**Background**

A supplier of hardware to house builders needs its own keyed door knob lockset for front and back doors. The set has two knobs, a spring latch, a key lock outside and a locking control inside. Householders fit it with a screwdriver in a door that is already bored. Locksmiths maintain it. The strike and wood screws are supplied separately.

**Goals**

- Either knob, turned either way, draws the latch fully within 75 degrees. It needs at most 1 N m with nothing pressing on the latch.
- The latch throws 12.7 mm, to suit the standard strike, and pushes in with at most 15 N.
- With the door shut, a 200 N push on the latch's end moves it less than 2 mm.
- There are at least 2,500 different keys, and a locksmith can change the code without replacing the lock.
- The set suits left-hand and right-hand doors.
- The knobs are 40 to 55 mm across.

**Constraints**

- Volume is 300,000 sets a year, at a factory cost of at most €9.
- Doors are 35 to 45 mm thick, with a 54 mm cross bore, a 25.4 mm edge bore and a 25.4 x 57 mm recess, 3.2 mm deep, in the edge. Backset is 60 mm; the same latch should also serve 70 mm.
- The trim overlaps the cross bore by at least 4 mm all round.
- A locked knob holds 13.5 N m.
- The inside control and the key lock each stay in place under a 200 N pull.
- The latch opens with 200 N of sideways door pressure on it, and takes a 1,000 N shove on the closed door without permanent set.
- Life is 200,000 operations.
- The set weighs at most 700 g.
- The outside is sheltered but damp. Visible metal keeps a satin look under daily handling.

The designer's answer:

**1. Loads first**

The locked knob sets the strength: 13.5 N m. A door pressing 200 N on the latch sets the pull. Friction acts at the strike, the faceplate and the latch's rear, about 600 N in all. At 0.2 that is 120 N, or about 130 N with the springs. I allow 1 N m of hand torque on the key or inside control.

**2. A tubular latch between two roses**

The alternative is a drum-shaped chassis filling the cross bore. A 53 mm drum, 35 mm long in 1.5 mm steel, weighs about 67 g before it holds any mechanism. Two 6 mm posts and a square tube weigh about 28 g and do the same job, so I choose a tubular latch. Its case reaches 26.7 mm from the spindle's axis, inside the 54 mm bore. Its tail passes the edge bore at 24.7 mm across.

A latch that adjusts to 70 mm needs a sliding joint in the case and pull plate. That joint isn't in the model or costed, so the backset is fixed at 60 mm until the buyer decides.

**3. Reaching across 35 to 45 mm**

The outside half carries the posts and both spindles. At 45 mm:

- the M4 screws engage the posts by 5.5 mm;
- the square spindle passes the inside drive plate by 3.5 mm;
- the flat locking spindle enters the button by 4 mm, of which 3.4 mm is beyond the funnel.

At 35 mm the posts stop 1 mm short of the inside liner.

The square spindle is a 9 mm S355 tube with a 1.2 mm wall, because the 5 x 2 mm locking spindle turns inside it. That needs 5.4 mm; an 8 mm tube with this wall leaves 5.6 mm, only 0.1 mm of play all round. Shear at 13.5 N m is 13,500/(2 x 7.8² x 1.2) = 92 MPa.

**4. One slide does the locking**

A quarter turn of the locking spindle lifts a hardened sintered slide 3 mm into a notch in the outside liner. The force is 13,500/13.7 = 985 N on about 3.5 x 2 mm, or 140 MPa. The zinc yields near 220 MPa.

The alternative keeps the inside knob free, but needs a split spindle and a second hub. One spindle is cheaper, but locks the inside knob too until the button is turned. In a fire that can trap someone who doesn't find the button, so the split spindle and second hub must go in. Their room in the case, and the hubs' hold on both halves in doors of 35 to 45 mm, have to be worked out.

Two screws at 1 kN each, with friction of 0.2 at 30 mm, hold 12 N m at the rose. The posts take the other 1.5 N m, 36 N each.

**5. 12.7 mm of bolt from 60 degrees**

A hub foot pushes one of two lugs on the pull plate, whichever way the knob turns. At 62 degrees the plate has moved 13 + 10.8 tan 7° = 14.33 mm. Less 1.2 mm of lost motion, the bolt has moved 13.13 mm, which is 0.43 mm past flush. With the foot's flank 2 degrees further back it would pass by only 0.04 mm, and wear or tolerances could leave it slightly proud.

Stops at 65 degrees leave 3 degrees for backlash. They can't go further, because the return springs' legs clear the posts by only 0.2 mm there. At the stops the bolt has moved 13.7 mm, and the plunger has room for 14.1 mm.

Each return spring is 1.2 mm wire, wound 60 degrees at rest. At full turn the two give about 0.33 N m, and the latch springs add 12 N x 11.1 mm = 0.13 N m.

**6. A bolt that a card can't push back**

A plain spring bolt gives way at a few newtons. I add a plunger beside it, which the strike holds in. That frees a dog to rise 2.7 mm and overlap the bolt's rear edge by 1.1 mm. The pull plate's lost motion presses the dog down before the bolt reaches it, so the knobs still work.

**7. Five pins inside a 48.4 mm ball**

Four pins with five depths give 625 codes; five pins give 3,125. Their tower reaches 16 mm from the axis. In a 40 mm ball about the same centre, the room at the tower's rear is only about 14 mm, so the ball is 48.4 mm.

The cylinder snaps into the knob sleeve on two spring clips. With the lock off the door, a fork pushed up the sleeve releases it for a new code.

**8. Thin skins over hidden structure**

A zinc ball with a 2 mm wall weighs about 71 g and needs plating where hands wear it. A drawn shell of 0.6 mm 304 stainless weighs about 29 g and needs none. The 65 mm roses are 0.5 mm stainless over zinc liners.

**Making 300,000 a year**

- *Drawn stainless* (shells, caps, rose covers): even walls and rounded corners. Shells are necked and curled while empty; the rims of caps and rose covers are closed at assembly. The barrel is drawn in DC01 and zinc plated.
- *Die-cast zinc* (liners, cylinder body, bolt, plunger, button): draft, cored thick places and few slides.
- *Stamped steel* (cases, washers, backing plate, drive plates, pull plate, dog, locking spindle): bends no tighter than half the thickness. Drive plates, pull plate and dog are case-hardened; the C45 locking spindle is hardened.
- *Stamped stainless* (faceplate, spring cover, cylinder clips): no plating.
- *Curled strip* (S355 sleeves): windows are punched flat.
- *Sawn tube* (square spindle): cut to length, then staked.
- *Coiled wire* (springs): spring steel, with stainless for the pin springs.
- *Pressed and sintered* (hub, slide): outlines straight along the pressing axis.
- *Cold-headed* (posts, pins): round steps only.
- *Turned brass* plug; *blanked and milled* brass key.

**Bought parts**

- M4 x 20 pan-head screws, ISO 7045
- 9 mm E-clip, DIN 6799
- 3 x 14 spring pin, ISO 8752

**Assembly**

1. Put hub, dog and pull plate in the inner case. Stake on the outer case and add the plate's spring.
2. Add bolt, plunger and their springs. Slide the barrel on and close its rim over the case hooks. Fold its tabs over the backing plate and stake the faceplate.
3. Crimp the outside cap on the cylinder body and stake on the clips. Add plug, spring pin, pins, springs and cover.
4. Clip the button in the inside cap. Push the cap into its shell and splay its tabs through the neck.
5. Stake each shell on its sleeve. Rivet the posts in the outside liner, then crimp both rose covers.
6. Build each half: sleeve, washer, return spring, drive plate, then stake the sleeve's tabs. The outside half also takes the slide, before its washer, and the square spindle, staked in its drive plate. Insert the locking spindle from the front and snap in the cylinder.
7. On the door, pass the outside half through the latch, add the inside half and drive the screws. They go in past the ball at a slant of about 10 degrees.

**Check against the brief**

- Turn: met. At 65 degrees of knob, of which 3 are allowed for backlash, the bolt passes flush by 0.43 mm, which is there for wear and tolerances.
- Knob torque: 0.46 N m before friction; to be tested.
- Throw: met, 12.7 mm.
- Push-in force: 11 N at the end of travel before friction; to be tested. The plunger alone has only 0.8 to 2.5 N, so dirt or paint could hold it in. It needs a stiffer spring, still to be worked out; the 15 N limit leaves about 4 N for that and friction.
- Push on the shut latch: about 0.9 mm plus play; 200 N to be tested.
- Codes and recoding: met, 3,125; a new code takes other pins and a new key.
- Either hand: met; the square spindle fits the hub either way up.
- Knob: met, 48.4 mm. Overlap of the bore: met, about 5 mm.
- Bores, recess and door thickness: met at both ends. The faceplate is 25.1 x 56.7 mm, as one of the recess's own size would have no play; this has 0.15 mm all round. With the barrel's tabs and the backing plate it takes 1.2 + 0.8 + 1.2 = 3.2 mm of depth, all that the recess has.
- Backset: met at 60 mm, **missed at 70 mm**. Will the buyer take a second latch, 10 mm longer, or pay for the sliding joint?
- Locked knob: to be tested. The spindle's corners bear on the drive plates at an estimated 410 MPa, above the tube's 355 MPa yield, so they may bed in. Splitting the spindle ends that: only the outside knob then locks, and its sleeve bears straight on the slide. Slack screws would load the posts more.
- Way out in a fire: **missed**. The inside knob locks too until the button is turned; the split spindle and second hub of part 4 have to be worked out.
- 200 N pulls: to be tested. I estimate 270 N for the inside cap's tabs.
- Opening under 200 N: to be tested.
- 1,000 N shove: estimated 150 MPa in the bolt's skid; to be tested. A break-in kick near 2.7 kN would leave a set.
- 200,000 operations: to be tested. The slide's spring peaks above 900 MPa and is the first doubt; its wire and turns have to be checked for fatigue before release.
- Damp and satin finish: to be tested; there are no seals.
- Mass: met, about 630 g.
- Cost: not costed; parts and assembly have to be priced against the €9 before tooling. Parts common to both sides, pressed and cast pieces and the fixed backset serve it; the second hub adds to it.

**Open points**

- The model below still has one spindle and one hub, which holds up its release.
- The plunger's stiffer spring has to be worked out, and the slide's spring checked for fatigue, before release.
- The buyer's answer on 70 mm is needed before the latch is tooled, and the set has to be priced before any tooling.

design.py (build123d, millimetres) builds the pieces and their assembly, and ends with product, the parts list, where each made piece names the folder of its shop programs. Its other words: bodies: what moves as one, the first standing still; joins: how the copies of a body hold; joints: a tree, each at 0 in the pose drawn; stops: copies that meet at the end of a range; followers: pushed along until they touch; springs: their two ends; order: each copy with the way it comes from, and how far; show: about six seconds of the product at work; stands: false if it is held, hung or bolted down; mounted: what a wall, door or bench holds; window: a spring in windows of both bodies; pushed: stays until it is moved on; yearly: how many are made in a year; spec: the ratings, loads, sizes and flows of such a product; aside: pushed off its place meanwhile. Part 1 of 2:

FILE: design.py
"""Keyed-entry tubular knob lockset.

Knob, rose and cylinder pieces are built about Z, with z = 0 on the door's face. Latch pieces are built with
their origin on the spindle in the middle of the door: X toward the bolt, Y up, Z toward the outside.
"""
from math import acos, asin, atan, cos, degrees, hypot, radians, sin, sqrt, tan

from build123d import *


DOOR, BACKSET, THROW = 35, 60, 12.7  # for a 54 cross bore and a 25.4 edge bore; doors 35 to 45. The backset doesn't adjust to 70
TURN, QUARTER = 65, 90  # of the knobs each way, and of the button
PLAY, DRAFT, ROOT = 0.1, 2, 0.4  # running play; draft and inside radius of castings
SHELL_T, CAP_T, ROSE_T, BARREL_T = 0.6, 0.5, 0.5, 0.8  # drawn sheet

# Knobs
BALL_R, ARC_R, BALL_Z = 24.2, 22, 45.5  # the ball is a little flattened
NECK_Z, NECK_FILLET = 12.4, 2.5
SEAM_R, LIP_R = 18.3, 1.5  # rolled lip round the cap
CAP_Z, CAP_EDGE_Z, CAP_LAND_R, CAP_EDGE = 59.2, 58.2, 11.2, 1.2
CAP_PLAY, CAP_CRIMP = 0.2, 1  # the outside cap clears the lip, and is rolled in behind the cylinder's flange
CAP_GRIP, DISH_R = 0.04, (11.5, 14.5)  # the inside cap is centred in the lip, and dished
CAP_TAB_L, CAP_TAB_W, CAP_SPLAY = 2, 5, 60  # its four tabs, splayed behind the lip through the shell's neck
FACE_R, FACE_H, FACE_EDGE = 8.3, 1.2, 0.8  # head of the plug, and collar of the button
SLEEVE_R, SLEEVE_T, SEAM_GAP, FRONT = 11, 1.5, 0.3, 55  # curled sleeve inside the neck
STAKES, STAKE_HALF, STAKE_Z, STAKE_DEPTH = range(0, 360, 60), 17, (14.4, 17.6), 1.2  # tongues of the neck
TAB_HALF, TAB_HEAD, TAB_SPREAD, TAB_PLAY = 24, 1.5, 6, 0.6  # the sleeve's tabs in the drive plate
TONGUE_HALF = 15  # seat of the slide's spring

# Roses
ROSE_R, RIM_H, COLLAR_Z, COLLAR_HOLE = 32.5, 5.6, 18, 12
ROSE_LINE = [(ROSE_R, RIM_H, 1.5), (17.5, 11.5, 3), (13.5, COLLAR_Z, 1.5), (COLLAR_HOLE, COLLAR_Z)]
CRIMP = (0.55, 1.2)  # rim rolled in over the liner
CRIMPED, OPEN = [(ROSE_R - CRIMP[0], 0), (ROSE_R, CRIMP[1], 1.5)], [(ROSE_R, -0.1)]
LINER_WALL, BOSS_R, BOSS_Z, PAD_Z = 1.8, 17.4, 5, 4.2  # cast liner
LUG_HALF, LUG_Y, LUG_TIP, LUG_ROOT = 4.5, (20.5, 23), -4, 8
SHIELD_HOLE, SHIELD_D = (17, 20), 3
EJECTOR_AT, EJECTOR_R = (21, -12), 2.3
RECESS_R, RECESS_Z, NOTCH_Y, NOTCH_PLAY = 14.1, 8.7, 19, 0.3  # room and notch for the slide
LINER_TOP, FLOAT = 16.6, 0.4  # bearing of the neck, and the knob's end play
SEAT_R, SEAT_HALF, EAR_R = (17.5, 26), 14, 19.7  # seats of the posts, and the washer's ears that stop on them
POST_X, POST_D = 21, 6  # two M4 posts, 42 apart
POST_L, POST_HOLE, SCREW_SEAT, SCREW_ROOM, ROSE_HOLE = 41, 4.5, 7, 8.8, 9.3  # seats of posts and screws
POST_HEAD, THREAD_D, THREAD_L, TAP_DRILL, DRILL_L, SCREW_L = (6.2, 1), 4, 17, 3.3, 19.5, 20
WASHER_R, WASHER_T = 17.1, 1.5
PLATE_R, PLATE_T, PLATE_Z, PLATE_BEND, FOOT_Y = 16, 2, -5.5, 3, 14.3  # drive plate
WIRE, COIL_R, COIL_PITCH, COIL_TURNS, LEG_BEND, LEG_TIP, PRELOAD = 1.2, 12.4, 1.4, 3, 2.4, 24.5, 60  # return spring

# Spindles, locking slide and turn button
SPINDLE_W, SPINDLE_T, SPINDLE_CORNER, SPINDLE_Z, SPINDLE_PLAY = 9, 1.2, 1, (-45, -2), 0.15  # square tube
NIB_W, NIB_L, NIB_H = 3, 1, 0.5  # staked up from it on both sides of the outside drive plate
BAR_T, BAR_W, CAM_W, BAR_END = 2, 5, 9, 54  # flat locking spindle
SLIDE_T, SLIDE_HALF, SLIDE_R, SLIDE_WINDOW, SLIDE_SEAT, SLIDE_PEG = 3.5, 6.5, 13.6, 3, 3, 1.6
DETENT, DETENT_RAMP, SHELF_X, CAM_PLAY = 0.5, 0.6, -3.8, 0.3  # the slide's notch and shelf for the end of the cam
STEM_R, SOCKET_Z, FUNNEL = 6, 40, 0.6  # the button's stem
WING_R, WING_Z, WING_T, WING_NECK, WING_HOLE = 11, 78.5, 3, 6, 3.5
CLIP_GROOVE, CLIP_OUT, CLIP_T = 9, 18.5, 1.1  # DIN 6799 size 9

# Cylinder: 12.7 plug, five 2.9 pins at 3.8 pitch in steps of 0.58, below the key
BORE_D, PLUG_D, BODY_R, BODY_FLAT, BODY_Z, BODY_FRONT = 12.7, 12.64, 9.4, 8.2, 32, 58
TOWER_Y, TOWER_HALF, DOVETAIL_H, DOVETAIL, TOWER_EDGE = 16, 2.6, 3.5, 10, 0.6  # pin tower
PIN_D, CHAMBER_D, PIN_PITCH, PIN_STEP, FIRST_PIN, CHAMBER_END = 2.9, 3, 3.8, 0.58, 5, 1.2
SHORTEST_PIN, DRIVER_L, PIN_TIP, PIN_REST = 4.2, 4.8, 0.4, 1.65
PIN_NAMES, CODE = ("Shortest", "Short", "Middle", "Long", "Longest"), (2, 5, 3, 1, 4)  # each set is pinned to its own one of 3125 codes
COVER_T, COVER_LEG, COVER_GRIP = 0.3, 2.2, 0.03
LEAD_IN, DRIVE_Z, DRIVE_D, DRIVE_L, DRIVE_EDGE = 0.4, 27.4, 10, 4, 0.5  # rear of the plug
STOP_D, STOP_L, STOP_WALL, STOP_Y = 3, 14, 0.6, 6.1  # ISO 8752 spring pin
LEAF_T, LEAF_HALF, LEAF_STEM, LEAF_ROOT, LEAF_ROOM = 0.5, 2.5, 1.4, 45, 0.8  # the cylinder's two clips
BARB_HALF, BARB_Z, STUD_D, STUD_HEAD, STUD_Z = 5.5, (21.5, 27.5), 2, (3, 0.6), (48, 52)  # their barbs, and the studs that hold them
CATCH_AT, CATCH_HALF, CATCH_Z = 28, 9, (23.5, 27.7)  # the sleeve's windows for the barbs
FORK_R, FORK_HALF = 7.5, 12  # ways for the fork that frees them from inside
KEY_T, BLADE_Y, BLADE_L = 2, (-2.25, 6.25), 28
GROOVES, GROOVE_W, GROOVE_DEPTH = ((1, 4.2), (-1, 2.1), (1, 0)), 1.5, 0.5  # side, height
KEY_NECK, BOW = (3.5, 5.4), [(0, 9.6, 1.2), (14, 10, 1.5), (17.8, 0, 18)]  # length and half width; corners of the bow
BOW_SLOT = [(2.6, 7.2, 1), (12.4, 7.4, 1), (15, 0, 14), (12.4, -7.4, 0.9), (9.4, -7, 0.9), (12.6, 0, 6), (8.6, 4.8, 5), (2.6, 4.8, 1)]

# Latch
FACE_W, FACE_L, FACE_T, HOLE_Y, HOLE_D, SINK_D = 25.1, 56.7, 1.2, 20.5, 5, 7.8  # 0.15 of play all round in the recess
EYELET_D, EYELET_HEAD = 6.7, (7.5, 0.4)  # the faceplate's collars
BACK_T, BACK_HALF, EAR_Y, EMBOSS_D = 1.2, 12.5, (14, 27), 9.4  # backing plate
BARREL_R, BARREL_X, BARREL_EDGE = 11, 25.5, 2.2
FOLD_HALF, FOLD_R = 4, 13.2  # the barrel's tabs
WINDOW_X, WINDOW_Y, WINDOW_AT, DENT, DENT_HALF = (32.5, 37), (4, 7.4), 33, 0.9, 12
SHEET, BEND = 1.2, 0.6  # case halves, pull plate and dog
CASE_IN, CASE_HALF, CASE_R, CASE_X = 2.8, 10.8, 26.7, 24.8
HOOK_X, HOOK_Y, CROSS_X, TENON_W, TANG = 27.3, (-2.6, 7.2), (-23.2, -18.5), 2.6, (4.8, 1.6)  # hooks, cross tabs and spring tang of the case
RAIL_X, RAIL_Z = (7, 15), -0.2  # the case's rails beside the pull plate's lugs
JOURNAL_R, HUB_COLLAR, FOOT_T, FOOT_ANGLE, FLANK_ANGLE, FOOT_KNEE, FOOT_TIP, FOOT_ARC = 7.6, 9.1, 2, 35, 55, 6, 1.3, 14  # hub
PULL_TAIL, PULL_NECK, PULL_NOSE, LUG_X, LUG_L, FLANGE_X, CAM_ANGLE = -2, (-5.5, 7.6), 4.6, 13, 6.5, 19, 50  # pull plate
LOST, YIELD = 1.2, 1.1  # the pull plate's lost motion on the bolt, and the bolt's on the plate
BOLT_R, BOLT_SIDE, BOLT_FLAT, BOLT_TIP, BOLT_CORNER = 9.3, 8, -4.5, 1.2, 3.5
GUIDE_R, BOLT_X, CHEEK_X, CHEEK_Z, SKID_Z, BOLT_FLOOR, PEG_X, PEG_D = 10, 46.4, 54.2, 3, -6.4, -5.6, 48.5, 3.4  # rear of the bolt
FLOOR_LEAD, WEB_X = 1.1, 49.2  # rise of its floor toward the dog, and the web of its skid, in front of the plunger's ramp
PLUNGER_HALF, PLUNGER_Z, PLUNGER_THROW = 2.9, -8.4, 12.2
PLUNGER_X, BLOCK_L, BLOCK_Z, ROD_D, PAD_L, RAMP_L, PAD_W = 42.6, 2.2, 0.5, 2.3, 2.6, 3.4, 1.5  # rear of the plunger
SHOE_L, SHOE_Y, SHOE_Z = 2.5, 2, -3.1  # its shoe, and the corner of it that is left out for the spring
PIVOT, PIVOT_D, TRUNNION_W, NOSE_X, NOSE_L, DOG_RISE = (30.4, -6.7), 2.5, 2, 45.7, 2.2, 2.7  # dog
SPRING_Z, BOLT_SPRING_Z, BOLT_SEAT = -1.1, 7.2, 54.5  # lines of the latch's springs
DOG_PEG, HOOK_PEG, PEG_H = 1.7, 2.6, 0.7  # half-sheared pegs that locate them

# Sizes that follow from these
BORE_R, NECK_R = SLEEVE_R - SLEEVE_T, SLEEVE_R + PLAY / 2 + SHELL_T
ARC_X = BALL_R - ARC_R
NECK_ANGLE = degrees(acos((NECK_R + NECK_FILLET - ARC_X) / (ARC_R + NECK_FILLET)))
LIP_ANGLE = degrees(acos((SEAM_R + LIP_R - ARC_X) / (ARC_R - LIP_R)))
FACE_Z = CAP_Z + FACE_H
PLATE_TOP, WASHER_Z = PLATE_Z + PLATE_T, BOSS_Z - WASHER_T
POST_END = WASHER_Z - POST_L
SLOT_HALF = degrees(asin((SLIDE_HALF + 1.5 * PLAY) / BORE_R))
PINS_Z = [BODY_FRONT - FIRST_PIN - k * PIN_PITCH for k in range(len(CODE))]
STOP_Z, HEAD_Z = BODY_Z - PLAY / 2 - STOP_D / 2, BODY_FRONT + 2 * PLAY
KEY_Y = sum(BLADE_Y) / 2
LIFT = (CAM_W - BAR_T) / 2 - DETENT
SLIDE_Z = BOSS_Z + PLAY + SLIDE_T / 2
LEG_X = LUG_HALF + WIRE / 2
LEG_ANGLE = degrees(acos((LEG_X - LEG_BEND) / (COIL_R + LEG_BEND)))
COIL_ANGLE = 360 * (COIL_TURNS + 1) - 2 * LEG_ANGLE
COIL_Z = WASHER_Z - PLAY - WIRE / 2
FACE_X = BACKSET - FACE_T
BACK_X = FACE_X - BARREL_T - BACK_T
BARREL_IN = BARREL_R - BARREL_T
CASE_OUT, SEAT_X = CASE_IN + SHEET, HOOK_X + SHEET
FLANGE_Y = CASE_HALF - SHEET
BEND_Y = FLANGE_Y - BEND
PULL_Z = CASE_IN - PLAY - SHEET
STROKE = LUG_X + CASE_HALF * tan(radians(FOOT_ANGLE + TURN - 90))
DOG_Y = PIVOT[1] + SHEET / 2
DOG_SWING = degrees(asin(DOG_RISE / (NOSE_X - PIVOT[0])))
SPRING_L = LUG_X - LUG_L - CROSS_X[1]
BLOCK_X = SEAT_X + SPRING_L

# Compression springs: wire, outside diameter, active coils, free length, fitted length
SPRINGS = {
    "Bolt spring": (0.5, 5.5, 18, 34, BOLT_SEAT - SEAT_X),
    "Latch spring": (0.3, 3.2, 24, 31, SPRING_L),
    "Slide spring": (0.45, 5.2, 2.75, 7.5, BORE_R * cos(radians(TONGUE_HALF)) - SLIDE_SEAT),
    "Pin spring": (0.2, 2.8, 7, 11, TOWER_Y - PLUG_D / 2 - DRIVER_L),
}

CUT, COMMON = Mode.SUBTRACT, Mode.INTERSECT
UP = (Align.CENTER, Align.CENTER, Align.MIN)


def path(corners, close=False):
    """A line through corners (x, y), or (x, y, radius) where it is rounded."""
    radii = [(*corner, 0)[2] for corner in corners]
    with BuildLine() as line:
        FilletPolyline([corner[:2] for corner in corners], radius=radii if close else radii[1:-1], close=close)
    return line.wire()


def outline(corners):
    face = Face(path(corners, close=True))
    return face if face.normal_at().Z > 0 else -face


def mirrored(corners):
    """Corners above the X axis, followed by their images below it."""
    return corners + [(x, -y, *radius) for x, y, *radius in corners[::-1] if y]


def wall(line, thickness):
    """The section of sheet that lies to the left of a line."""
    return Face(line.offset_2d(thickness, side=Side.LEFT))


def spun(section):
    with BuildPart() as part:
        with BuildSketch(Plane.XZ):
            add(section)
        revolve(axis=Axis.Z)
    return part.part


def sector(radii, heights, middle, half):
    with BuildPart() as part:
        with BuildSketch(Plane.XZ.rotated((0, 0, middle - half))):
            with Locations((sum(radii) / 2, sum(heights) / 2)):
                Rectangle(radii[1] - radii[0], heights[1] - heights[0])
        revolve(axis=Axis.Z, revolution_arc=2 * half)
    return part.part


def block(xs, ys, zs):
    return Solid.make_box(*(max(v) - min(v) for v in (xs, ys, zs)), Plane((min(xs), min(ys), min(zs))))


def elbow(centre, first, second, width, radius=BEND, thickness=SHEET):
    """A right-angle bend in sheet between two directions from its centre line."""
    plane = Plane(centre, x_dir=first, z_dir=Vector(first).cross(Vector(second)))
    return plane * sector((radius, radius + thickness), (-width / 2, width / 2), 45, 45)


def shell_line(closed=True):
    """The knob's outside: neck, ball and rolled lip. Before it is necked, its front is a plain cylinder."""
    root = BALL_Z - (ARC_R + NECK_FILLET) * sin(radians(NECK_ANGLE))
    with BuildLine() as line:
        edge = Line((NECK_R, NECK_Z), (NECK_R, root))
        edge = JernArc(edge @ 1, edge % 1, NECK_FILLET, -NECK_ANGLE)
        edge = JernArc(edge @ 1, edge % 1, ARC_R, NECK_ANGLE + LIP_ANGLE * closed)
        if closed:
            edge = JernArc(edge @ 1, edge % 1, LIP_R, 180 - LIP_ANGLE)
        Line(edge @ 1, (SEAM_R, FRONT) if closed else (BALL_R, FACE_Z))
    return line.wire()


def make_knob_shell(closed=True):
    inner = NECK_R - SHELL_T
    with BuildPart() as shell:
        add(spun(wall(shell_line(closed), SHELL_T)))
        for angle in STAKES if closed else ():  # tongues lanced into the sleeve's windows; their free ends take a pull on the knob
            add(sector((BORE_R, NECK_R + 1), STAKE_Z, angle, STAKE_HALF), mode=CUT)
            with BuildSketch(Plane.XZ.rotated((0, 0, angle - STAKE_HALF))):
                add(outline([(inner, STAKE_Z[0]), (NECK_R, STAKE_Z[0]), (NECK_R - STAKE_DEPTH, STAKE_Z[1]), (inner - STAKE_DEPTH, STAKE_Z[1])]))
            revolve(axis=Axis.Z, revolution_arc=2 * STAKE_HALF)
    return shell.part


CAP_R, GRIP_R = SEAM_R - CAP_PLAY, SEAM_R + CAP_GRIP
CAP_FACE = [(CAP_R, CAP_EDGE_Z, CAP_EDGE), (CAP_LAND_R + 1, CAP_Z, 10), (0, CAP_Z)]
CAP_CRIMPED = [(CAP_R - CAP_CRIMP, FRONT + 2 * PLAY), (CAP_R, FRONT + 2 * PLAY + CAP_CRIMP, 1)]
DISH = [(GRIP_R, CAP_EDGE_Z, CAP_EDGE), (DISH_R[1], CAP_Z - CAP_T, 1.5), (DISH_R[0], FRONT + CAP_T, 1), (0, FRONT + CAP_T)]
PLUG_HOLE, STEM_HOLE = 2 * (FACE_R + 2 * PLAY), 2 * (STEM_R + PLAY)


def make_outside_cap(crimped=True):
    with BuildPart() as cap:
        add(spun(wall(path((CAP_CRIMPED if crimped else [(CAP_R, FRONT)]) + CAP_FACE), CAP_T)))
        Hole(PLUG_HOLE / 2, depth=2 * CAP_Z)
    return cap.part


def make_inside_cap(staked=True):
    """Its floor rests on the sleeve, and is level with its rim, so that the button's clip goes in from the side, between two tabs"""
    lean = radians(CAP_SPLAY)
    knee = FRONT - CAP_T * tan(lean / 2)
    tab = [(GRIP_R + CAP_TAB_L * sin(lean), knee - CAP_TAB_L * cos(lean)), (GRIP_R, knee, CAP_T)] if staked else [(GRIP_R, knee - CAP_TAB_L)]
    with BuildPart() as cap:
        add(spun(wall(path(tab + DISH), CAP_T)))
        with BuildSketch(Plane.XY.offset(FRONT)):  # the rim is trimmed between the tabs
            with GridLocations(BALL_R + CAP_TAB_W, BALL_R + CAP_TAB_W, 2, 2):
                Rectangle(BALL_R, BALL_R)
        extrude(amount=-2 * CAP_TAB_L, mode=CUT)
        Hole(STEM_HOLE / 2, depth=2 * CAP_Z)
    return cap.part


def make_knob_sleeve(staked=True):
    """Curled from strip, with its seam below"""
    through, top = (BORE_R - 1, SLEEVE_R + 1), RECESS_Z + FLOAT + PLAY
    spread = TAB_HALF + TAB_SPREAD
    end = PLATE_Z - TAB_HEAD * (1 if staked else spread / TAB_HALF)
    cuts = [((BODY_Z, FRONT), -90, degrees(asin((TOWER_HALF + PLAY / 2) / BORE_R)))]  # slot for the pin tower
    cuts += [(STAKE_Z, angle, STAKE_HALF) for angle in STAKES]
    cuts += [(CATCH_Z, angle + way * CATCH_AT, CATCH_HALF) for angle in (0, 180) for way in (1, -1)]
    cuts += [((end, top), -90, SLOT_HALF), ((end, WASHER_Z - 1), 90, SLOT_HALF)]  # guides of the slide, and a tongue for its spring
    cuts += [((end, top), 90 + way * (SLOT_HALF + TONGUE_HALF) / 2, (SLOT_HALF - TONGUE_HALF) / 2) for way in (1, -1)]
    for angle in (90, -90):  # two tabs remain for the drive plate
        cuts += [((PLATE_Z, PLATE_TOP), angle, 90 - TAB_HALF), ((end, PLATE_Z), angle, 90 - (spread if staked else TAB_HALF))]
    with BuildPart() as sleeve:
        add(sector((BORE_R, SLEEVE_R), (end, FRONT), 90, 180 - degrees(SEAM_GAP / 2 / BORE_R)))
        for cut in cuts:
            add(sector(through, *cut), mode=CUT)
    return sleeve.part


POSTS = [(POST_X, 0), (-POST_X, 0)]
SLOPE = (ROSE_LINE[1][1] - RIM_H) / (ROSE_R - ROSE_LINE[1][0])
ROSE_HOLES = [Rot(Z=angle) * Location((POST_X, 0, RIM_H + (ROSE_R - POST_X) * SLOPE), (0, degrees(atan(SLOPE)), 0)) for angle in (0, 180)]


def make_rose(screw_holes, crimped=True):
    with BuildPart() as rose:
        add(spun(wall(path((CRIMPED if crimped else OPEN) + ROSE_LINE), ROSE_T)))
        if screw_holes:
            with Locations(*ROSE_HOLES):
                Cylinder(ROSE_HOLE / 2, BOSS_Z, mode=CUT)
    return rose.part


HOLLOW = [(0, 0), (ROSE_R - ROSE_T - LINER_WALL, 0), (ROSE_R - ROSE_T - LINER_WALL - 0.3, RIM_H - LINER_WALL, 0.8),
          (BOSS_R + 0.4, 8.9, 0.6), (BOSS_R, BOSS_Z), (0, BOSS_Z)]

def make_rose_liner():
    taper = tan(radians(DRAFT))
    with BuildPart() as hollow:
        add(spun(outline(HOLLOW)))
        with BuildSketch(Plane.XY.offset(BOSS_Z)):  # platforms of the posts, and an ejector pad beside each
            with PolarLocations(ROSE_R - 8, 2):
                RectangleRounded(22, 16, 3)
            with PolarLocations(0, 2):
                with Locations(EJECTOR_AT):
                    Circle(EJECTOR_R)
        extrude(amount=BOSS_Z, taper=-DRAFT, mode=CUT)
        with BuildSketch(Plane.XY.offset(PAD_Z)):  # ribs under the lugs, and two holed bosses
            with PolarLocations(LUG_Y[0] + 7, 2, 90):
                Rectangle(14, 2 * LUG_HALF - 1)
            with PolarLocations(0, 2):
                with Locations((SHIELD_HOLE[0] + 2, SHIELD_HOLE[1] + 4)):
                    RectangleRounded(14, 16, 3)
        extrude(amount=BOSS_Z, taper=-DRAFT, mode=CUT)
    with BuildPart() as liner:
        line = [(ROSE_R - 2 * CRIMP[0], -CRIMP[1]), CRIMPED[1], *ROSE_LINE]  # it fills the rose
        add(spun(outline([(0, -CRIMP[1]), *line, (0, COLLAR_Z)]) - wall(path(line), ROSE_T)))
        add(block((-ROSE_R, ROSE_R), (-ROSE_R, ROSE_R), (0, LINER_TOP)), mode=COMMON)
        add(hollow, mode=CUT)
        with BuildSketch(Plane.XY.offset(LUG_TIP)):  # lugs hold the spring's legs
            Circle(LUG_Y[1] + 0.4)
            RectangleRounded(2 * (LUG_HALF - (WASHER_Z - LUG_TIP) * taper), 4 * ROSE_R, 1, mode=COMMON)
            Rectangle(ROSE_R, 2 * LUG_Y[0], mode=CUT)
        extrude(amount=LUG_ROOT - LUG_TIP, taper=-DRAFT)
        for angle in (0, 180):
            add(sector(SEAT_R, (WASHER_Z, BOSS_Z), angle, SEAT_HALF))
        step = NECK_Z - FLOAT  # stepped bearing of sleeve and neck
        bearing = [(SLEEVE_R + PLAY, RECESS_Z), (SLEEVE_R + 2 * PLAY, step), (NECK_R + PLAY, step), (NECK_R + 2 * PLAY, LINER_TOP)]
        add(spun(outline([(0, RECESS_Z), *bearing, (0, LINER_TOP)])), mode=CUT)
        with BuildSketch(Plane.XY.offset(BOSS_Z)):  # room for the slide, and its locking notch
            Circle(RECESS_R)
            Rectangle(2 * (SLIDE_HALF + NOTCH_PLAY), NOTCH_Y, align=(Align.CENTER, Align.MIN))
        extrude(amount=RECESS_Z - BOSS_Z, mode=CUT)
        with Locations(*[(x, y, SCREW_SEAT) for x, y in POSTS]):
            Cone(SCREW_ROOM / 2, SCREW_ROOM / 2 + 0.2, BOSS_Z + 1, align=UP, mode=CUT)
            Cone(POST_HOLE / 2 + PLAY / 2, (POST_HOLE - PLAY) / 2, SCREW_SEAT - WASHER_Z, align=(Align.CENTER, Align.CENTER, Align.MAX), mode=CUT)
        fillet(edges().filter_by(lambda e: e.geom_type == GeomType.CIRCLE and round(e.center().Z, 2) in (RECESS_Z, SCREW_SEAT) and e.is_interior), ROOT)
        with PolarLocations(0, 2):
            with Locations(Location((*SHIELD_HOLE, PAD_Z), (180, 0, 0))):
                CounterSinkHole(SHIELD_D / 2, SHIELD_D / 2 + 0.8, BOSS_Z, 90)
            with Locations((0, LUG_Y[1] + 3.5, PAD_Z)):  # ejector pads
                Cylinder(EJECTOR_R, 0.4, mode=CUT)
    return liner.part


def post_profile(staked=True):
    tail, (head, high) = POST_HOLE / 2 - 0.05, POST_HEAD
    top = [(head / 2, SCREW_SEAT), (head / 2, SCREW_SEAT + high, 0.4), (0, SCREW_SEAT + high)]
    length = SCREW_SEAT + high * (head / 2 / tail) ** 2
    end = [(tail, SCREW_SEAT), *top] if staked else [(tail, length, 0.4), (0, length)]
    return [(0, POST_END), (POST_D / 2 - 0.6, POST_END), (POST_D / 2, POST_END + 0.6), (POST_D / 2, WASHER_Z, 0.3), (tail, WASHER_Z), *end]


def make_post(staked=True):
    point = TAP_DRILL / 2 / tan(radians(59))
    with BuildPart() as post:
        add(spun(outline(post_profile(staked))))
        with Locations((0, 0, POST_END)):  # tapped M4
            Cylinder(THREAD_D / 2, THREAD_L, align=UP, mode=CUT)
            add(spun(outline([(0, 0), (TAP_DRILL / 2, 0), (TAP_DRILL / 2, DRILL_L), (0, DRILL_L + point)])), mode=CUT)
    return post.part


def fork_ways(heights):
    return [sector((FORK_R, BORE_R), heights, angle, FORK_HALF) for angle in (0, 180)]


def make_washer(guide):
    """Keyed in the sleeve's slots; its two ears end the knob's turn on the seats of the posts"""
    through, leg = (WASHER_Z, BOSS_Z), 90 - SLOT_HALF + TAB_PLAY
    with BuildPart() as washer:
        with BuildSketch(Plane.XY.offset(WASHER_Z)):
            Circle(WASHER_R)
            if guide:  # it bears the locking spindle next to the cam, and stops it after a quarter turn
                with BuildSketch(mode=CUT):
                    Circle(hypot(BAR_W, BAR_T) / 2 + PLAY)
                    with PolarLocations(0, 2):
                        with Locations((BAR_T / 2, BAR_T / 2)):
                            Rectangle(BAR_W, BAR_W, align=Align.MIN, mode=CUT)
                    with Locations((0, (BAR_W / 2 + BORE_R) / 2)):  # room for the slide's spring
                        RectangleRounded(4, BORE_R - BAR_W / 2 + 1, 0.8)
            else:
                Circle(BORE_R - 2 * PLAY, mode=CUT)
        extrude(amount=WASHER_T)
        for angle in (90, -90):
            add(sector((WASHER_R - 1, EAR_R), through, angle, 90 - TURN - SEAT_HALF))
        for angle, half in ((0, leg), (180, leg), (90, TONGUE_HALF + 2 * TAB_PLAY)):
            add(sector((BORE_R - 3 * PLAY, SLEEVE_R + 1.5 * PLAY), through, angle, half), mode=CUT)
        if guide:
            add(fork_ways(through), mode=CUT)
    return washer.part


def make_return_spring():
    """Its legs rest on the liner's two lugs, and either one winds the coil tighter."""
    height = COIL_PITCH * COIL_ANGLE / 360
    coil = Rot(Z=LEG_ANGLE) * Edge.make_helix(COIL_PITCH, height, COIL_R, center=(0, 0, COIL_Z - height))
    with BuildLine() as line:
        add(coil)
        for end, side in ((0, 1), (1, -1)):
            start = coil @ end
            knee = Vector(LEG_X, side * (COIL_R + LEG_BEND) * sin(radians(LEG_ANGLE)), start.Z)
            TangentArc(knee, start, tangent=(0, -side, 0))
            Line(knee, (LEG_X, side * LEG_TIP, start.Z))
    with BuildPart() as spring:
        with BuildSketch(Plane(line.wire() @ 0, z_dir=line.wire() % 0)):
            Circle(WIRE / 2)
        sweep(path=line.wire(), is_frenet=False)
    return spring.part


def spindle_hole():
    with BuildSketch() as hole:
        RectangleRounded(SPINDLE_W + SPINDLE_PLAY, SPINDLE_W + SPINDLE_PLAY, SPINDLE_CORNER)
    return hole.face()


def make_drive_plate():
    bend_y, through = FOOT_Y - PLATE_BEND, (PLATE_Z, PLATE_TOP)
    with BuildPart() as plate:
        with BuildSketch(Plane.XY.offset(PLATE_Z)):
            Circle(PLATE_R)
            Rectangle(2 * PLATE_R + 1, 2 * bend_y - 2, mode=COMMON)
            fillet(vertices().filter_by(lambda v: abs(v.Y) > 1), 2)
            Rectangle(2 * LUG_HALF, 2 * bend_y)
            add(spindle_hole(), mode=CUT)
        extrude(amount=PLATE_T)
        for side in (1, -1):  # feet that carry the spring's legs
            add(elbow((0, side * bend_y, PLATE_TOP + PLATE_BEND), (0, 0, -1), (0, side, 0), 2 * LUG_HALF, PLATE_BEND, PLATE_T))
            add(block((-LUG_HALF, LUG_HALF), (side * FOOT_Y, side * (FOOT_Y + PLATE_T)), (PLATE_TOP + PLATE_BEND, WASHER_Z - PLAY)))
        for angle in (0, 180):  # for the sleeve's tabs
            add(sector((BORE_R - 1, SLEEVE_R + PLAY), through, angle, TAB_HALF + TAB_PLAY), mode=CUT)
        add(fork_ways(through), mode=CUT)
    return plate.part


def make_square_spindle(staked=True):
    """It fits the hub either way up, so the pins can stand above the key on a door of either hand"""
    inside = SPINDLE_W - 2 * SPINDLE_T
    with BuildPart() as spindle:
        with BuildSketch(Plane.XY.offset(SPINDLE_Z[0])):
            RectangleRounded(SPINDLE_W, SPINDLE_W, SPINDLE_CORNER)
            Rectangle(inside, inside, mode=CUT)
        extrude(amount=SPINDLE_Z[1] - SPINDLE_Z[0])
        if staked:
            with Locations((0, 0, PLATE_Z - NIB_L / 2), (0, 0, PLATE_TOP + NIB_L / 2)):
                Box(NIB_W, SPINDLE_W + 2 * NIB_H, NIB_L)
                Box(NIB_W, inside + 2 * NIB_H, NIB_L, mode=CUT)
    return spindle.part


def make_locking_spindle():
    """Its wide end is the slide's cam and lies between the plug's lugs"""
    top, shoulder, end = DRIVE_Z - 0.3, BOSS_Z + 0.3, -DOOR - BAR_END
    with BuildPart() as bar:
        with BuildSketch(Plane.ZX):
            add(outline(mirrored([(top, CAM_W / 2, 1), (shoulder, CAM_W / 2, 0.6), (shoulder, BAR_W / 2, 0.4), (end, BAR_W / 2, 1.5)])))
        extrude(amount=BAR_T / 2, both=True)
    return bar.part


def make_locking_slide():
    """The cam lifts its cross bar and clicks into the detent there; turned back, it pulls the slide down by the shelf"""
    cam, bar = hypot(CAM_W, BAR_T) / 2 + PLAY, BAR_T / 2
    detent, shelf, floor = bar + 2 * PLAY, -bar - CAM_PLAY, -cam - LIFT - CAM_PLAY
    with BuildPart() as slide:
        with BuildSketch(Plane.XY.offset(SLIDE_Z)):
            Circle(SLIDE_R)
            Rectangle(2 * SLIDE_HALF, 3 * SLIDE_R, mode=COMMON)
            fillet(vertices(), 0.5)
            add(outline([(-cam, bar, 0.3), (-detent - DETENT_RAMP, bar, 0.3), (-detent, bar + DETENT, 0.3), (detent, bar + DETENT, 0.2), (detent, bar, 0.2), (cam, bar, 0.3),
                         (cam, floor, 1), (shelf, floor, 1), (shelf, SHELF_X, 1), (SHELF_X, shelf, 1), (-cam, shelf, 0.3)]), mode=CUT)
            # The spring stands between the cross bar and the sleeve's tongue
            window = [(SLIDE_WINDOW, SLEEVE_R + 0.2, 0.5), (SLIDE_WINDOW, SLIDE_SEAT, 0.5), (SLIDE_PEG / 2, SLIDE_SEAT, 0.3), (SLIDE_PEG / 2, SLIDE_SEAT + SLIDE_PEG, 0.5)]
            add(outline(window + [(-x, *rest) for x, *rest in window[::-1]]), mode=CUT)
        extrude(amount=SLIDE_T / 2, both=True)
    return slide.part


def make_turn_button():
    groove, collar, lean = FRONT - PLAY - CLIP_T, FRONT + CAP_T + PLAY, 0.25
    with BuildPart() as button:
        add(spun(outline([  # stem with its clip groove, and the collar in the cap's dish
            (0, SOCKET_Z), (CLIP_GROOVE / 2 - 0.4, SOCKET_Z), (CLIP_GROOVE / 2, SOCKET_Z + 0.4), (CLIP_GROOVE / 2, groove - 3.5, 1), (STEM_R, groove - 2),
            (STEM_R, groove), (CLIP_GROOVE / 2, groove), (CLIP_GROOVE / 2, FRONT - PLAY / 2), (STEM_R, FRONT - PLAY / 2), (STEM_R, collar),
            (FACE_R, collar + lean / 2), (FACE_R, CAP_EDGE_Z + 0.3, FACE_EDGE), (0, CAP_EDGE_Z + 0.3 + 2 * lean)])))
        with BuildSketch(Plane.YZ):
            with Locations((0, WING_Z)):
                Circle(WING_R)
            with Locations((0, CAP_EDGE_Z)):
                Rectangle(2 * WING_NECK, WING_Z - CAP_EDGE_Z, align=(Align.CENTER, Align.MIN))
            fillet(vertices().filter_by(lambda v: CAP_EDGE_Z + 1 < v.Y < WING_Z - 1), 3)
            with Locations((0, WING_Z + 4.5)):
                Circle(WING_HOLE / 2, mode=CUT)
        extrude(amount=WING_T / 2, both=True)
        fillet(edges().filter_by(lambda e: e.geom_type == GeomType.HYPERBOLA), 2 * ROOT)
        with BuildSketch(Plane.XY.offset(FRONT)):  # socket of the locking spindle
            Rectangle(BAR_W + PLAY, BAR_T + PLAY)
        extrude(amount=SOCKET_Z - FRONT, taper=-0.6, mode=CUT)
        chamfer(faces().sort_by(Axis.Z)[0].inner_wires()[0].edges(), FUNNEL)
    return button.part


TOWER_TOP = TOWER_HALF + DOVETAIL_H * tan(radians(DOVETAIL))


def body_section():
    tower = [(TOWER_HALF, 0), (TOWER_HALF, DOVETAIL_H - TOWER_Y), (TOWER_TOP, -TOWER_Y, TOWER_EDGE)]
    with BuildSketch() as section:
        Circle(BODY_R)
        Rectangle(2 * BODY_FLAT, 2 * BODY_R + 1, mode=COMMON)
        add(outline(tower + [(-x, *rest) for x, *rest in tower[::-1]]))
    return section.face()


def chambers():
    return [Location((0, CHAMBER_END, z), (90, 0, 0)) for z in PINS_Z]


def body_casting(staked):
    """Its pin tower is keyed in the sleeve's slot; its flange fills the cap and rests on the sleeve's end"""
    line = [(CAP_R - 2 * CAP_CRIMP, FRONT + 2 * PLAY - CAP_CRIMP), CAP_CRIMPED[1], *CAP_FACE]
    back = outline([(0, FRONT), (BODY_R, FRONT), (CAP_R, FRONT + CAP_T), (CAP_R, CAP_Z), (PLUG_HOLE / 2, CAP_Z), (PLUG_HOLE / 2, BODY_FRONT), (0, BODY_FRONT)])
    head, high = STUD_HEAD if staked else (STUD_D, STUD_HEAD[1] * (STUD_HEAD[0] / STUD_D) ** 2)
    with BuildPart() as body:
        with BuildSketch(Plane.XY.offset(BODY_Z)):
            add(body_section())
        extrude(amount=FRONT + 1 - BODY_Z)
        add(spun((outline([(0, line[0][1]), *line]) - wall(path(line), CAP_T)) & back))
        with BuildSketch(Plane.XY.offset(BODY_Z)):  # it leaves the stop pin half a turn
            add(body_section())
            split(bisect_by=Plane.ZX.offset(STOP_D / 2))
        extrude(amount=-STOP_D)
        with BuildSketch(Plane.XZ):  # room for the clips to bend
            for side in (1, -1):
                add(outline([(side * BODY_FLAT, LEAF_ROOT), (side * (BODY_FLAT - LEAF_ROOM), BODY_Z), (side * BODY_FLAT, BODY_Z)]))
        extrude(amount=LEAF_STEM + PLAY, both=True, mode=CUT)
        with Locations(*[Location((side * BODY_FLAT, 0, z), (0, side * 90, 0)) for side in (1, -1) for z in STUD_Z]):
            Cylinder(STUD_D / 2, LEAF_T, align=UP)
            with Locations((0, 0, LEAF_T)):
                Cylinder(head / 2, high, align=UP)
    return body.part


def make_cylinder_body(staked=True):
    with BuildPart() as body:
        add(body_casting(staked))
        Hole(BORE_D / 2, depth=2 * CAP_Z)
        with Locations(*chambers()):
            Cylinder(CHAMBER_D / 2, 2 * TOWER_Y, align=UP, mode=CUT)
    return body.part


def make_cylinder_clip():
    """Its barbs spring into the sleeve's windows. With the lock off the door, a fork pushed up the sleeve bends both clips in"""
    tip, barb = BARB_Z
    with BuildPart() as clip:
        with BuildSketch(Plane((BODY_FLAT, 0, 0), x_dir=(0, 0, 1), z_dir=(1, 0, 0))):
            add(outline(mirrored([(FRONT - 0.5, LEAF_HALF, 1), (LEAF_ROOT + 1, LEAF_HALF, 1), (LEAF_ROOT, LEAF_STEM, 1), (barb, LEAF_STEM, 0.5),
                                  (barb, BARB_HALF, 0.3), (tip, LEAF_HALF - 0.3, 1)])))
            with Locations(*[(z, 0) for z in STUD_Z]):
                Circle((STUD_D + PLAY) / 2, mode=CUT)
        extrude(amount=LEAF_T, dir=(1, 0, 0))
    return clip.part


def make_spring_cover():
    """Its legs grip the tower's dovetail"""
    top, lean = TOWER_TOP - COVER_GRIP, radians(DOVETAIL)
    leg = [(top - (COVER_LEG + 0.8) * sin(lean), (COVER_LEG + 0.8) * cos(lean) - TOWER_Y), (top, -TOWER_Y, TOWER_EDGE)]
    with BuildPart() as cover:
        with BuildSketch(Plane.XY.offset(BODY_Z)):
            add(wall(path(leg + [(-x, *rest) for x, *rest in leg[::-1]]), COVER_T))
        extrude(amount=FRONT - BODY_Z, dir=(0, 0, 1))
    return cover.part


def keyway():
    """Slit from the side and then broached, so that it is open along the key's spine."""
    with BuildSketch() as section:
        with Locations((0, BLADE_Y[0] - PLAY)):
            Rectangle(KEY_T + 2 * PLAY, FACE_R - BLADE_Y[0] + 2 * PLAY, align=(Align.CENTER, Align.MIN))
        with Locations(*[(side * (KEY_T / 2 + PLAY), y) for side, y in GROOVES]):
            Rectangle(2 * GROOVE_DEPTH, GROOVE_W - 2 * PLAY, mode=CUT)
    return section.face()


PLUG_PROFILE = [
    (0, DRIVE_Z - DRIVE_L), (DRIVE_D / 2, DRIVE_Z - DRIVE_L), (DRIVE_D / 2, DRIVE_Z), (PLUG_D / 2 - LEAD_IN, DRIVE_Z), (PLUG_D / 2, DRIVE_Z + LEAD_IN),
    (PLUG_D / 2, HEAD_Z), (FACE_R, HEAD_Z), (FACE_R, FACE_Z, FACE_EDGE), (0, FACE_Z)]
DRIVE_GAP = BAR_T / 2 + PLAY


def make_plug():
    with BuildPart() as plug:
        add(spun(outline(PLUG_PROFILE)))
        with BuildSketch(Plane.XY.offset(DRIVE_Z)):  # two lugs drive the locking spindle with a quarter turn of lost motion
            Circle(DRIVE_D)
            with PolarLocations(0, 2):
                with Locations((DRIVE_GAP, DRIVE_GAP)):
                    RectangleRounded(DRIVE_D, DRIVE_D, DRIVE_EDGE, align=Align.MIN, mode=CUT)
        extrude(amount=-DRIVE_L, mode=CUT)
        with BuildSketch(Plane.XY.offset(DRIVE_Z)):
            add(keyway())
        extrude(amount=FACE_Z - DRIVE_Z, dir=(0, 0, 1), mode=CUT)
        with Locations(*chambers()):
            Cylinder(CHAMBER_D / 2, TOWER_Y, align=UP, mode=CUT)
        with Locations(Location((0, 0, STOP_Z), (90, 0, 0))):  # the stop pin bars the keyway behind the key's tip, and keeps the plug in
            Hole(STOP_D / 2)
    return plug.part


def pin_length(cut):
    return SHORTEST_PIN + (cut - 1) * PIN_STEP


def pin_profile(cut=None):
    """A key pin for that cut, coned at both ends, or the flat driver pin"""
    r = PIN_D / 2
    if cut is None:
        return [(0, 0), (r - 0.25, 0), (r, 0.25), (r, DRIVER_L - 0.25), (r - 0.25, DRIVER_L), (0, DRIVER_L)]
    return [(0, 0), (PIN_TIP, 0), (r, 0.4), (r, pin_length(cut) - r + PIN_TIP), (PIN_TIP, pin_length(cut)), (0, pin_length(cut))]


def make_pin(cut=None):
    return spun(outline(pin_profile(cut)))


BOW_Z = FACE_Z + KEY_NECK[0]
GROOVE_END = BOW_Z - 0.5


def key_cut(z, cut):
    """It lifts that pin to the shear line"""
    root, flat, flank = pin_length(cut) - PLUG_D / 2, PIN_TIP + PLAY, 3
    return [(z - flat - flank, root - flank), (z - flat, root), (z + flat, root), (z + flat + flank, root - flank)]


def key_outline(code=CODE):
    """Drawn with the key's length along X."""
    (low, spine), tip, point = BLADE_Y, FACE_Z - BLADE_L, CHAMBER_END + 1.3
    with BuildSketch() as key:
        with Locations((BOW_Z, KEY_Y)):
            add(outline(mirrored(BOW)))
            add(outline(BOW_SLOT), mode=CUT)
        add(outline([(BOW_Z, KEY_Y - KEY_NECK[1]), (BOW_Z, KEY_Y + KEY_NECK[1]), (FACE_Z, KEY_Y + KEY_NECK[1], 0.5), (FACE_Z, spine), (tip + 1.5, spine, 1),
                     (tip, point, 0.8), (tip + point - low, low), (FACE_Z, low), (FACE_Z, KEY_Y - KEY_NECK[1], 0.5)]))
        for z, cut in zip(PINS_Z, code):
            add(outline(key_cut(z, cut)), mode=CUT)
    return key.face()

def make_key():
    with BuildPart() as key:
        with BuildSketch(Plane((0, 0, 0), x_dir=(0, 0, 1), z_dir=(-1, 0, 0))):
            add(key_outline())
        extrude(amount=KEY_T / 2, both=True)
        for side, y in GROOVES:
            with BuildSketch(Plane((side * KEY_T / 2, y, GROOVE_END - BLADE_L), x_dir=(0, 0, 1), z_dir=(side, 0, 0))):
                SlotCenterToCenter(2 * BLADE_L, GROOVE_W)
            extrude(amount=-GROOVE_DEPTH, mode=CUT)
    return key.part


def across(x):
    """A plane square to the bolt; in it, X is the latch's Y and Y is its Z."""
    return Plane.YZ.offset(x)


def bolt_section(play=0):
    with BuildSketch() as section:
        Circle(BOLT_R + play)
        with Locations((0, (BOLT_SIDE + BOLT_FLAT) / 2)):
            Rectangle(3 * BOLT_R, BOLT_SIDE - BOLT_FLAT + 2 * play, mode=COMMON)
    return section.face()


def plunger_section(play=0, top=BOLT_FLAT - PLAY):
    half = PLUNGER_HALF + play
    return outline([(-half, top), (-half, PLUNGER_Z - play, 2.5), (half, PLUNGER_Z - play, 2.5), (half, top)])


def bolt_opening():
    with BuildSketch() as opening:
        add([bolt_section(0.25), plunger_section(0.25, 0)])
    return opening.face()


SCREW_HOLES = [(HOLE_Y, 0), (-HOLE_Y, 0)]


def make_faceplate(staked=True):
    grip = FACE_X - BACK_T
    with BuildPart() as plate:
        with BuildSketch(across(FACE_X)):
            RectangleRounded(FACE_L, FACE_W, 0.8)
            add(bolt_opening(), mode=CUT)
        extrude(amount=FACE_T)
        with BuildSketch(across(FACE_X)):  # collars that are flared behind the backing plate
            with Locations(*SCREW_HOLES):
                Circle(EYELET_D / 2)
        extrude(amount=-BACK_T - EYELET_HEAD[1])
        if staked:
            with BuildSketch(across(grip)):
                with Locations(*SCREW_HOLES):
                    Circle(EYELET_HEAD[0] / 2)
            extrude(amount=-EYELET_HEAD[1])
        with Locations(across(BACKSET)):
            with Locations(*SCREW_HOLES):
                if staked:
                    CounterSinkHole(HOLE_D / 2, SINK_D / 2, counter_sink_angle=100)
                else:
                    Hole((EYELET_D - FACE_T) / 2)
    return plate.part


def backing_outline():
    quarter = [(EAR_Y[0] - 1.5, BARREL_R, 2), (EAR_Y[0] + 1, BACK_HALF, 2), (EAR_Y[1] - 2.5, BACK_HALF, 2), (EAR_Y[1], BACK_HALF - 2.5, 2)]
    with BuildSketch() as plate:
        add(outline(mirrored([(-x, *rest) for x, *rest in quarter[::-1]] + quarter)))
        add(bolt_opening(), mode=CUT)
        with BuildSketch(mode=CUT):  # notches for the barrel's tabs
            Circle(BARREL_R + 0.05)
            Rectangle(3 * BARREL_R, 2 * FOLD_HALF + PLAY, mode=COMMON)
        with Locations(*SCREW_HOLES):
            Circle(EYELET_D / 2 + 0.05, mode=CUT)
    return plate.face()


def make_backing_plate():
    r = EMBOSS_D / 2
    with BuildPart() as plate:
        with BuildSketch(across(BACK_X)):
            add(backing_outline())
        extrude(amount=BACK_T, dir=(1, 0, 0))
        with Locations(across(BACK_X)):  # embosses reach the faceplate over the barrel's tabs
            with Locations(*SCREW_HOLES):
                with Locations((0, 0, BACK_T)):
                    Cone(r + BARREL_T, r, BARREL_T, align=UP)
                Cone(r + BARREL_T, r, BARREL_T, align=UP, mode=CUT)
                Hole(EYELET_D / 2 + 0.05)
    return plate.part


WINDOW = [(WINDOW_X[i], WINDOW_Y[k], 0.5) for i, k in ((0, 0), (1, 0), (1, 1), (0, 1))]


def make_barrel(closed=True):
    """Built about Z, which is the bolt's way; its tabs lie along X."""
    rim, top = BARREL_R - BARREL_EDGE, BACK_X + BACK_T
    with BuildPart() as barrel:
        if closed:
            add(spun(wall(path([(rim - 0.1, BARREL_X), (BARREL_R, BARREL_X, BARREL_EDGE), (BARREL_R, FACE_X)]), BARREL_T)))
            add(sector((BARREL_IN, FOLD_R), (top, FACE_X), 0, 180))  # tabs folded over the backing plate
        else:
            add(sector((BARREL_IN, BARREL_R), (BARREL_X - 0.5, FACE_X + FOLD_R - BARREL_R), 0, 180))
        for side in (1, -1):
            add(block((-FOLD_R, FOLD_R), (side * FOLD_HALF, side * FOLD_R), (BACK_X, 2 * BACKSET)), mode=CUT)
            angle = side * (90 - WINDOW_AT)
            if closed:  # the window's edge is staked against the case's hook
                add(sector((BARREL_IN - DENT, BARREL_IN), (SEAT_X, WINDOW_X[0]), angle, DENT_HALF))
                add(sector((BARREL_R - DENT, FOLD_R), (SEAT_X + BARREL_T, WINDOW_X[0]), angle, DENT_HALF - 4), mode=CUT)
        with BuildSketch(Plane.ZX):
            add(outline(WINDOW))
        extrude(amount=FOLD_R, both=True, mode=CUT)
    return barrel.part


HOOK_R = BARREL_R - BARREL_EDGE + sqrt((BARREL_EDGE - BARREL_T) ** 2 - (BARREL_X + BARREL_EDGE - HOOK_X) ** 2)


def half_shear(part, y, z, diameter):
    """A peg pushed out of the spring seat, which leaves a pit behind it."""
    peg = Solid.make_cylinder(diameter / 2, PEG_H, Plane((HOOK_X, y, z), z_dir=(1, 0, 0)))
    return part - peg + Pos(X=SHEET) * peg


def make_case(side, staked=True, peg=True):
    """The outer half (side 1) carries two cross tabs, which are staked in the inner half (side -1)."""
    (low, high), root, middle = HOOK_Y, HOOK_X - BEND, sum(CROSS_X) / 2
    eye, rail = PIVOT_D / 2 + SHEET + PLAY / 2, CASE_HALF + PLAY
    nose, heel = PIVOT[0] + eye, PIVOT[1] - eye
    with BuildPart() as case:
        with BuildSketch(Plane.XY.offset(side * CASE_IN)):
            Circle(CASE_R)
            Rectangle(3 * CASE_R, 2 * CASE_HALF, mode=COMMON)
            split(bisect_by=Plane.YZ, keep=Keep.BOTTOM)
            add(outline([  # neck, and the tongue that carries the dog
                (0, CASE_HALF), (CASE_X, CASE_HALF, 0.6), (CASE_X, high, 0.4), (root, high), (root, low), (root - SHEET, low, 0.5), (root - SHEET, low - SHEET, 0.5),
                (nose, low - SHEET, 2.5), (nose, heel, 1), (HOOK_X + 0.4, heel, 0.6), (HOOK_X + 0.4, -high, 0.4), (CASE_X, -high, 0.4), (CASE_X, -CASE_HALF, 0.6), (0, -CASE_HALF)]))
            Circle(JOURNAL_R + PLAY, mode=CUT)
            for at, play in zip(POSTS, (PLAY, 4 * PLAY)):  # the front post locates the case
                with Locations(at):
                    Circle(POST_D / 2 + play, mode=CUT)
            with Locations(PIVOT):
                Circle(PIVOT_D / 2, mode=CUT)
            for way in (1, -1):
                if side > 0:
                    add(outline([(-CASE_R, way * BEND_Y), (CROSS_X[1], way * BEND_Y), (CROSS_X[1], way * (BEND_Y - SHEET), 0.5),
                                 (CROSS_X[1] + SHEET, way * (BEND_Y - SHEET), 0.5), (CROSS_X[1] + SHEET, way * CASE_R), (-CASE_R, way * CASE_R)]), mode=CUT)
                    with Locations((sum(RAIL_X) / 2, way * (rail - BEND + SHEET))):
                        Rectangle(RAIL_X[1] - RAIL_X[0] + 2 * SHEET, 2 * SHEET, mode=CUT)
                else:
                    with Locations((middle, way * CASE_HALF)):
                        Rectangle(TENON_W + PLAY, 2 * SHEET, mode=CUT)
        extrude(amount=SHEET, dir=(0, 0, side))
        add(elbow((root, (low + high) / 2, side * (CASE_OUT + BEND)), (0, 0, -side), (1, 0, 0), high - low))
        with BuildSketch(across(HOOK_X)):  # hook inside the barrel's rim
            Circle(HOOK_R)
            with Locations(((low + high) / 2, side * (CASE_OUT + BEND + HOOK_R / 2))):
                Rectangle(high - low, HOOK_R, mode=COMMON)
        extrude(amount=SHEET)
        for way in (1, -1) if side > 0 else ():
            ys, head = (way * FLANGE_Y, way * CASE_HALF), TENON_W + 1
            add(elbow((middle, way * BEND_Y, CASE_IN - BEND), (0, 0, 1), (0, way, 0), CROSS_X[1] - CROSS_X[0]))
            add(block(CROSS_X, ys, (-CASE_IN, CASE_IN - BEND)))
            add(block((middle - TENON_W / 2, middle + TENON_W / 2), ys, (-CASE_IN, -CASE_OUT - 0.5 * (1 if staked else head / TENON_W))))
            if staked:
                add(block((middle - head / 2, middle + head / 2), ys, (-CASE_OUT, -CASE_OUT - 0.5)))
            # A foot of the hub pushes its lug outward too; the rail takes that, so that the pull plate's arms don't spread
            add(elbow((sum(RAIL_X) / 2, way * (rail - BEND), CASE_IN - BEND), (0, 0, 1), (0, way, 0), RAIL_X[1] - RAIL_X[0]))
            add(block(RAIL_X, (way * rail, way * (rail + SHEET)), (RAIL_Z, CASE_IN - BEND)))
            if way > 0:
                add(block((CROSS_X[1], CROSS_X[1] + TANG[0]), ys, (SPRING_Z - TANG[1] / 2, SPRING_Z + TANG[1] / 2)))
    return half_shear(case.part, 0, BOLT_SPRING_Z, HOOK_PEG) if side > 0 and peg else case.part


FOOT_Z = PLAY - CASE_IN + FOOT_T
HUB_LEVELS = (-CASE_OUT - 0.2, PLAY - CASE_IN, FOOT_Z, PULL_Z - PLAY, CASE_OUT + 0.2)


def hub_feet():
    """Each flank is radial at its root and hooks forward at its tip, so that it starts the lug more squarely"""
    lug, flank = Vector(LUG_X, FLANGE_Y), Vector(1, 0).rotate(Axis.Z, FLANK_ANGLE)
    knee, tip = Axis(lug, flank).intersect(Axis.X.located(Rot(Z=FOOT_ANGLE))), lug + flank * FOOT_TIP
    toe = tip.rotate(Axis.Z, -FOOT_ARC)
    with BuildSketch() as feet:
        add(outline(mirrored([(0, 0), (knee.X, knee.Y, FOOT_KNEE), (tip.X, tip.Y, 0.5), (toe.X, toe.Y, 1.5), (HUB_COLLAR + 1, 0, 3)])))
        Circle(JOURNAL_R)
        fillet(vertices().filter_by(lambda v: abs(v.Y) > 1 and hypot(v.X, v.Y) < JOURNAL_R + PLAY), 1)
    return feet.face()


def make_hub():
    """Either foot pushes one lug of the pull plate"""
    far, back, front, collar, near = HUB_LEVELS
    with BuildPart() as hub:
        with Locations((0, 0, far)):
            Cylinder(JOURNAL_R, near - far, align=UP)
        with BuildSketch(Plane.XY.offset(back)):
            add(hub_feet())
        extrude(amount=front - back)
        with BuildSketch(Plane.XY.offset(front)):
            add(hub_feet())
            Circle(HUB_COLLAR, mode=COMMON)
        extrude(amount=collar - front)
        with BuildSketch(Plane.XY.offset(far)):
            add(spindle_hole())
        extrude(amount=near - far, mode=CUT)
    return hub.part


def make_pull_plate():
    (low, high), end, reach, ramp = PULL_NECK, CHEEK_X - YIELD - 2 * PLAY, STROKE + 0.5, DOG_RISE / tan(radians(CAM_ANGLE))
    with BuildPart() as plate:
        with BuildSketch(Plane.XY.offset(PULL_Z)):
            arm = [(PULL_TAIL, BEND_Y, 0.6), (POST_X, BEND_Y, 3)]
            add(outline([  # its lower edge has the ramp that cams the dog clear
                *arm, (BARREL_X - 0.5, high, 2), (reach + BARREL_X, high, 3), (BOLT_X - YIELD - 1, PULL_NOSE, 2), (end, PULL_NOSE, 1), (end, DOG_Y + 0.6, 0.6), (end - 1.5, DOG_Y, 2),
                (NOSE_X + 2 * PLAY + ramp, DOG_Y, 0.6), (NOSE_X + 2 * PLAY, DOG_Y + DOG_RISE), (NOSE_X - NOSE_L, DOG_Y + DOG_RISE, 3), (PIVOT[0] + 3, low, 3),
                (HOOK_X - 0.5, low, 2), *[(x, -y, radius) for x, y, radius in arm[::-1]]]))
            SlotCenterToCenter(2 * reach, 2 * (JOURNAL_R + 0.15), mode=CUT)
            with Locations((POST_X, 0)):
                SlotCenterToCenter(2 * reach, POST_D + 0.3, mode=CUT)
            with Locations((PEG_X + (LOST - YIELD) / 2, 0)):  # lost motion on the bolt's peg
                SlotCenterToCenter(LOST + YIELD - 2 * PLAY, PEG_D + 2 * PLAY, mode=CUT)
        extrude(amount=SHEET, dir=(0, 0, 1))
        for way in (1, -1):  # flanges that stiffen the arms, and the lugs that stand on them
            ys, xs = (way * FLANGE_Y, way * CASE_HALF), (LUG_X - LUG_L, FLANGE_X)
            add(elbow((sum(xs) / 2, way * BEND_Y, PULL_Z - BEND), (0, 0, 1), (0, way, 0), xs[1] - xs[0]))
            add(block(xs, ys, (FOOT_Z + 2 * PLAY, PULL_Z - BEND)))
            add(block((xs[0], LUG_X), ys, (2.5 * PLAY - CASE_IN, PULL_Z - BEND)))
        add(block((LUG_X - LUG_L - TANG[0], LUG_X), (FLANGE_Y, CASE_HALF), (SPRING_Z - TANG[1] / 2, SPRING_Z + TANG[1] / 2)))
    return plate.part


BEVEL = [(BACKSET + 0.6, BOLT_SIDE), (BACKSET + 8.2, 3), (BACKSET + THROW, BOLT_FLAT + BOLT_TIP)]
CHANNEL_X = BLOCK_X + BLOCK_L
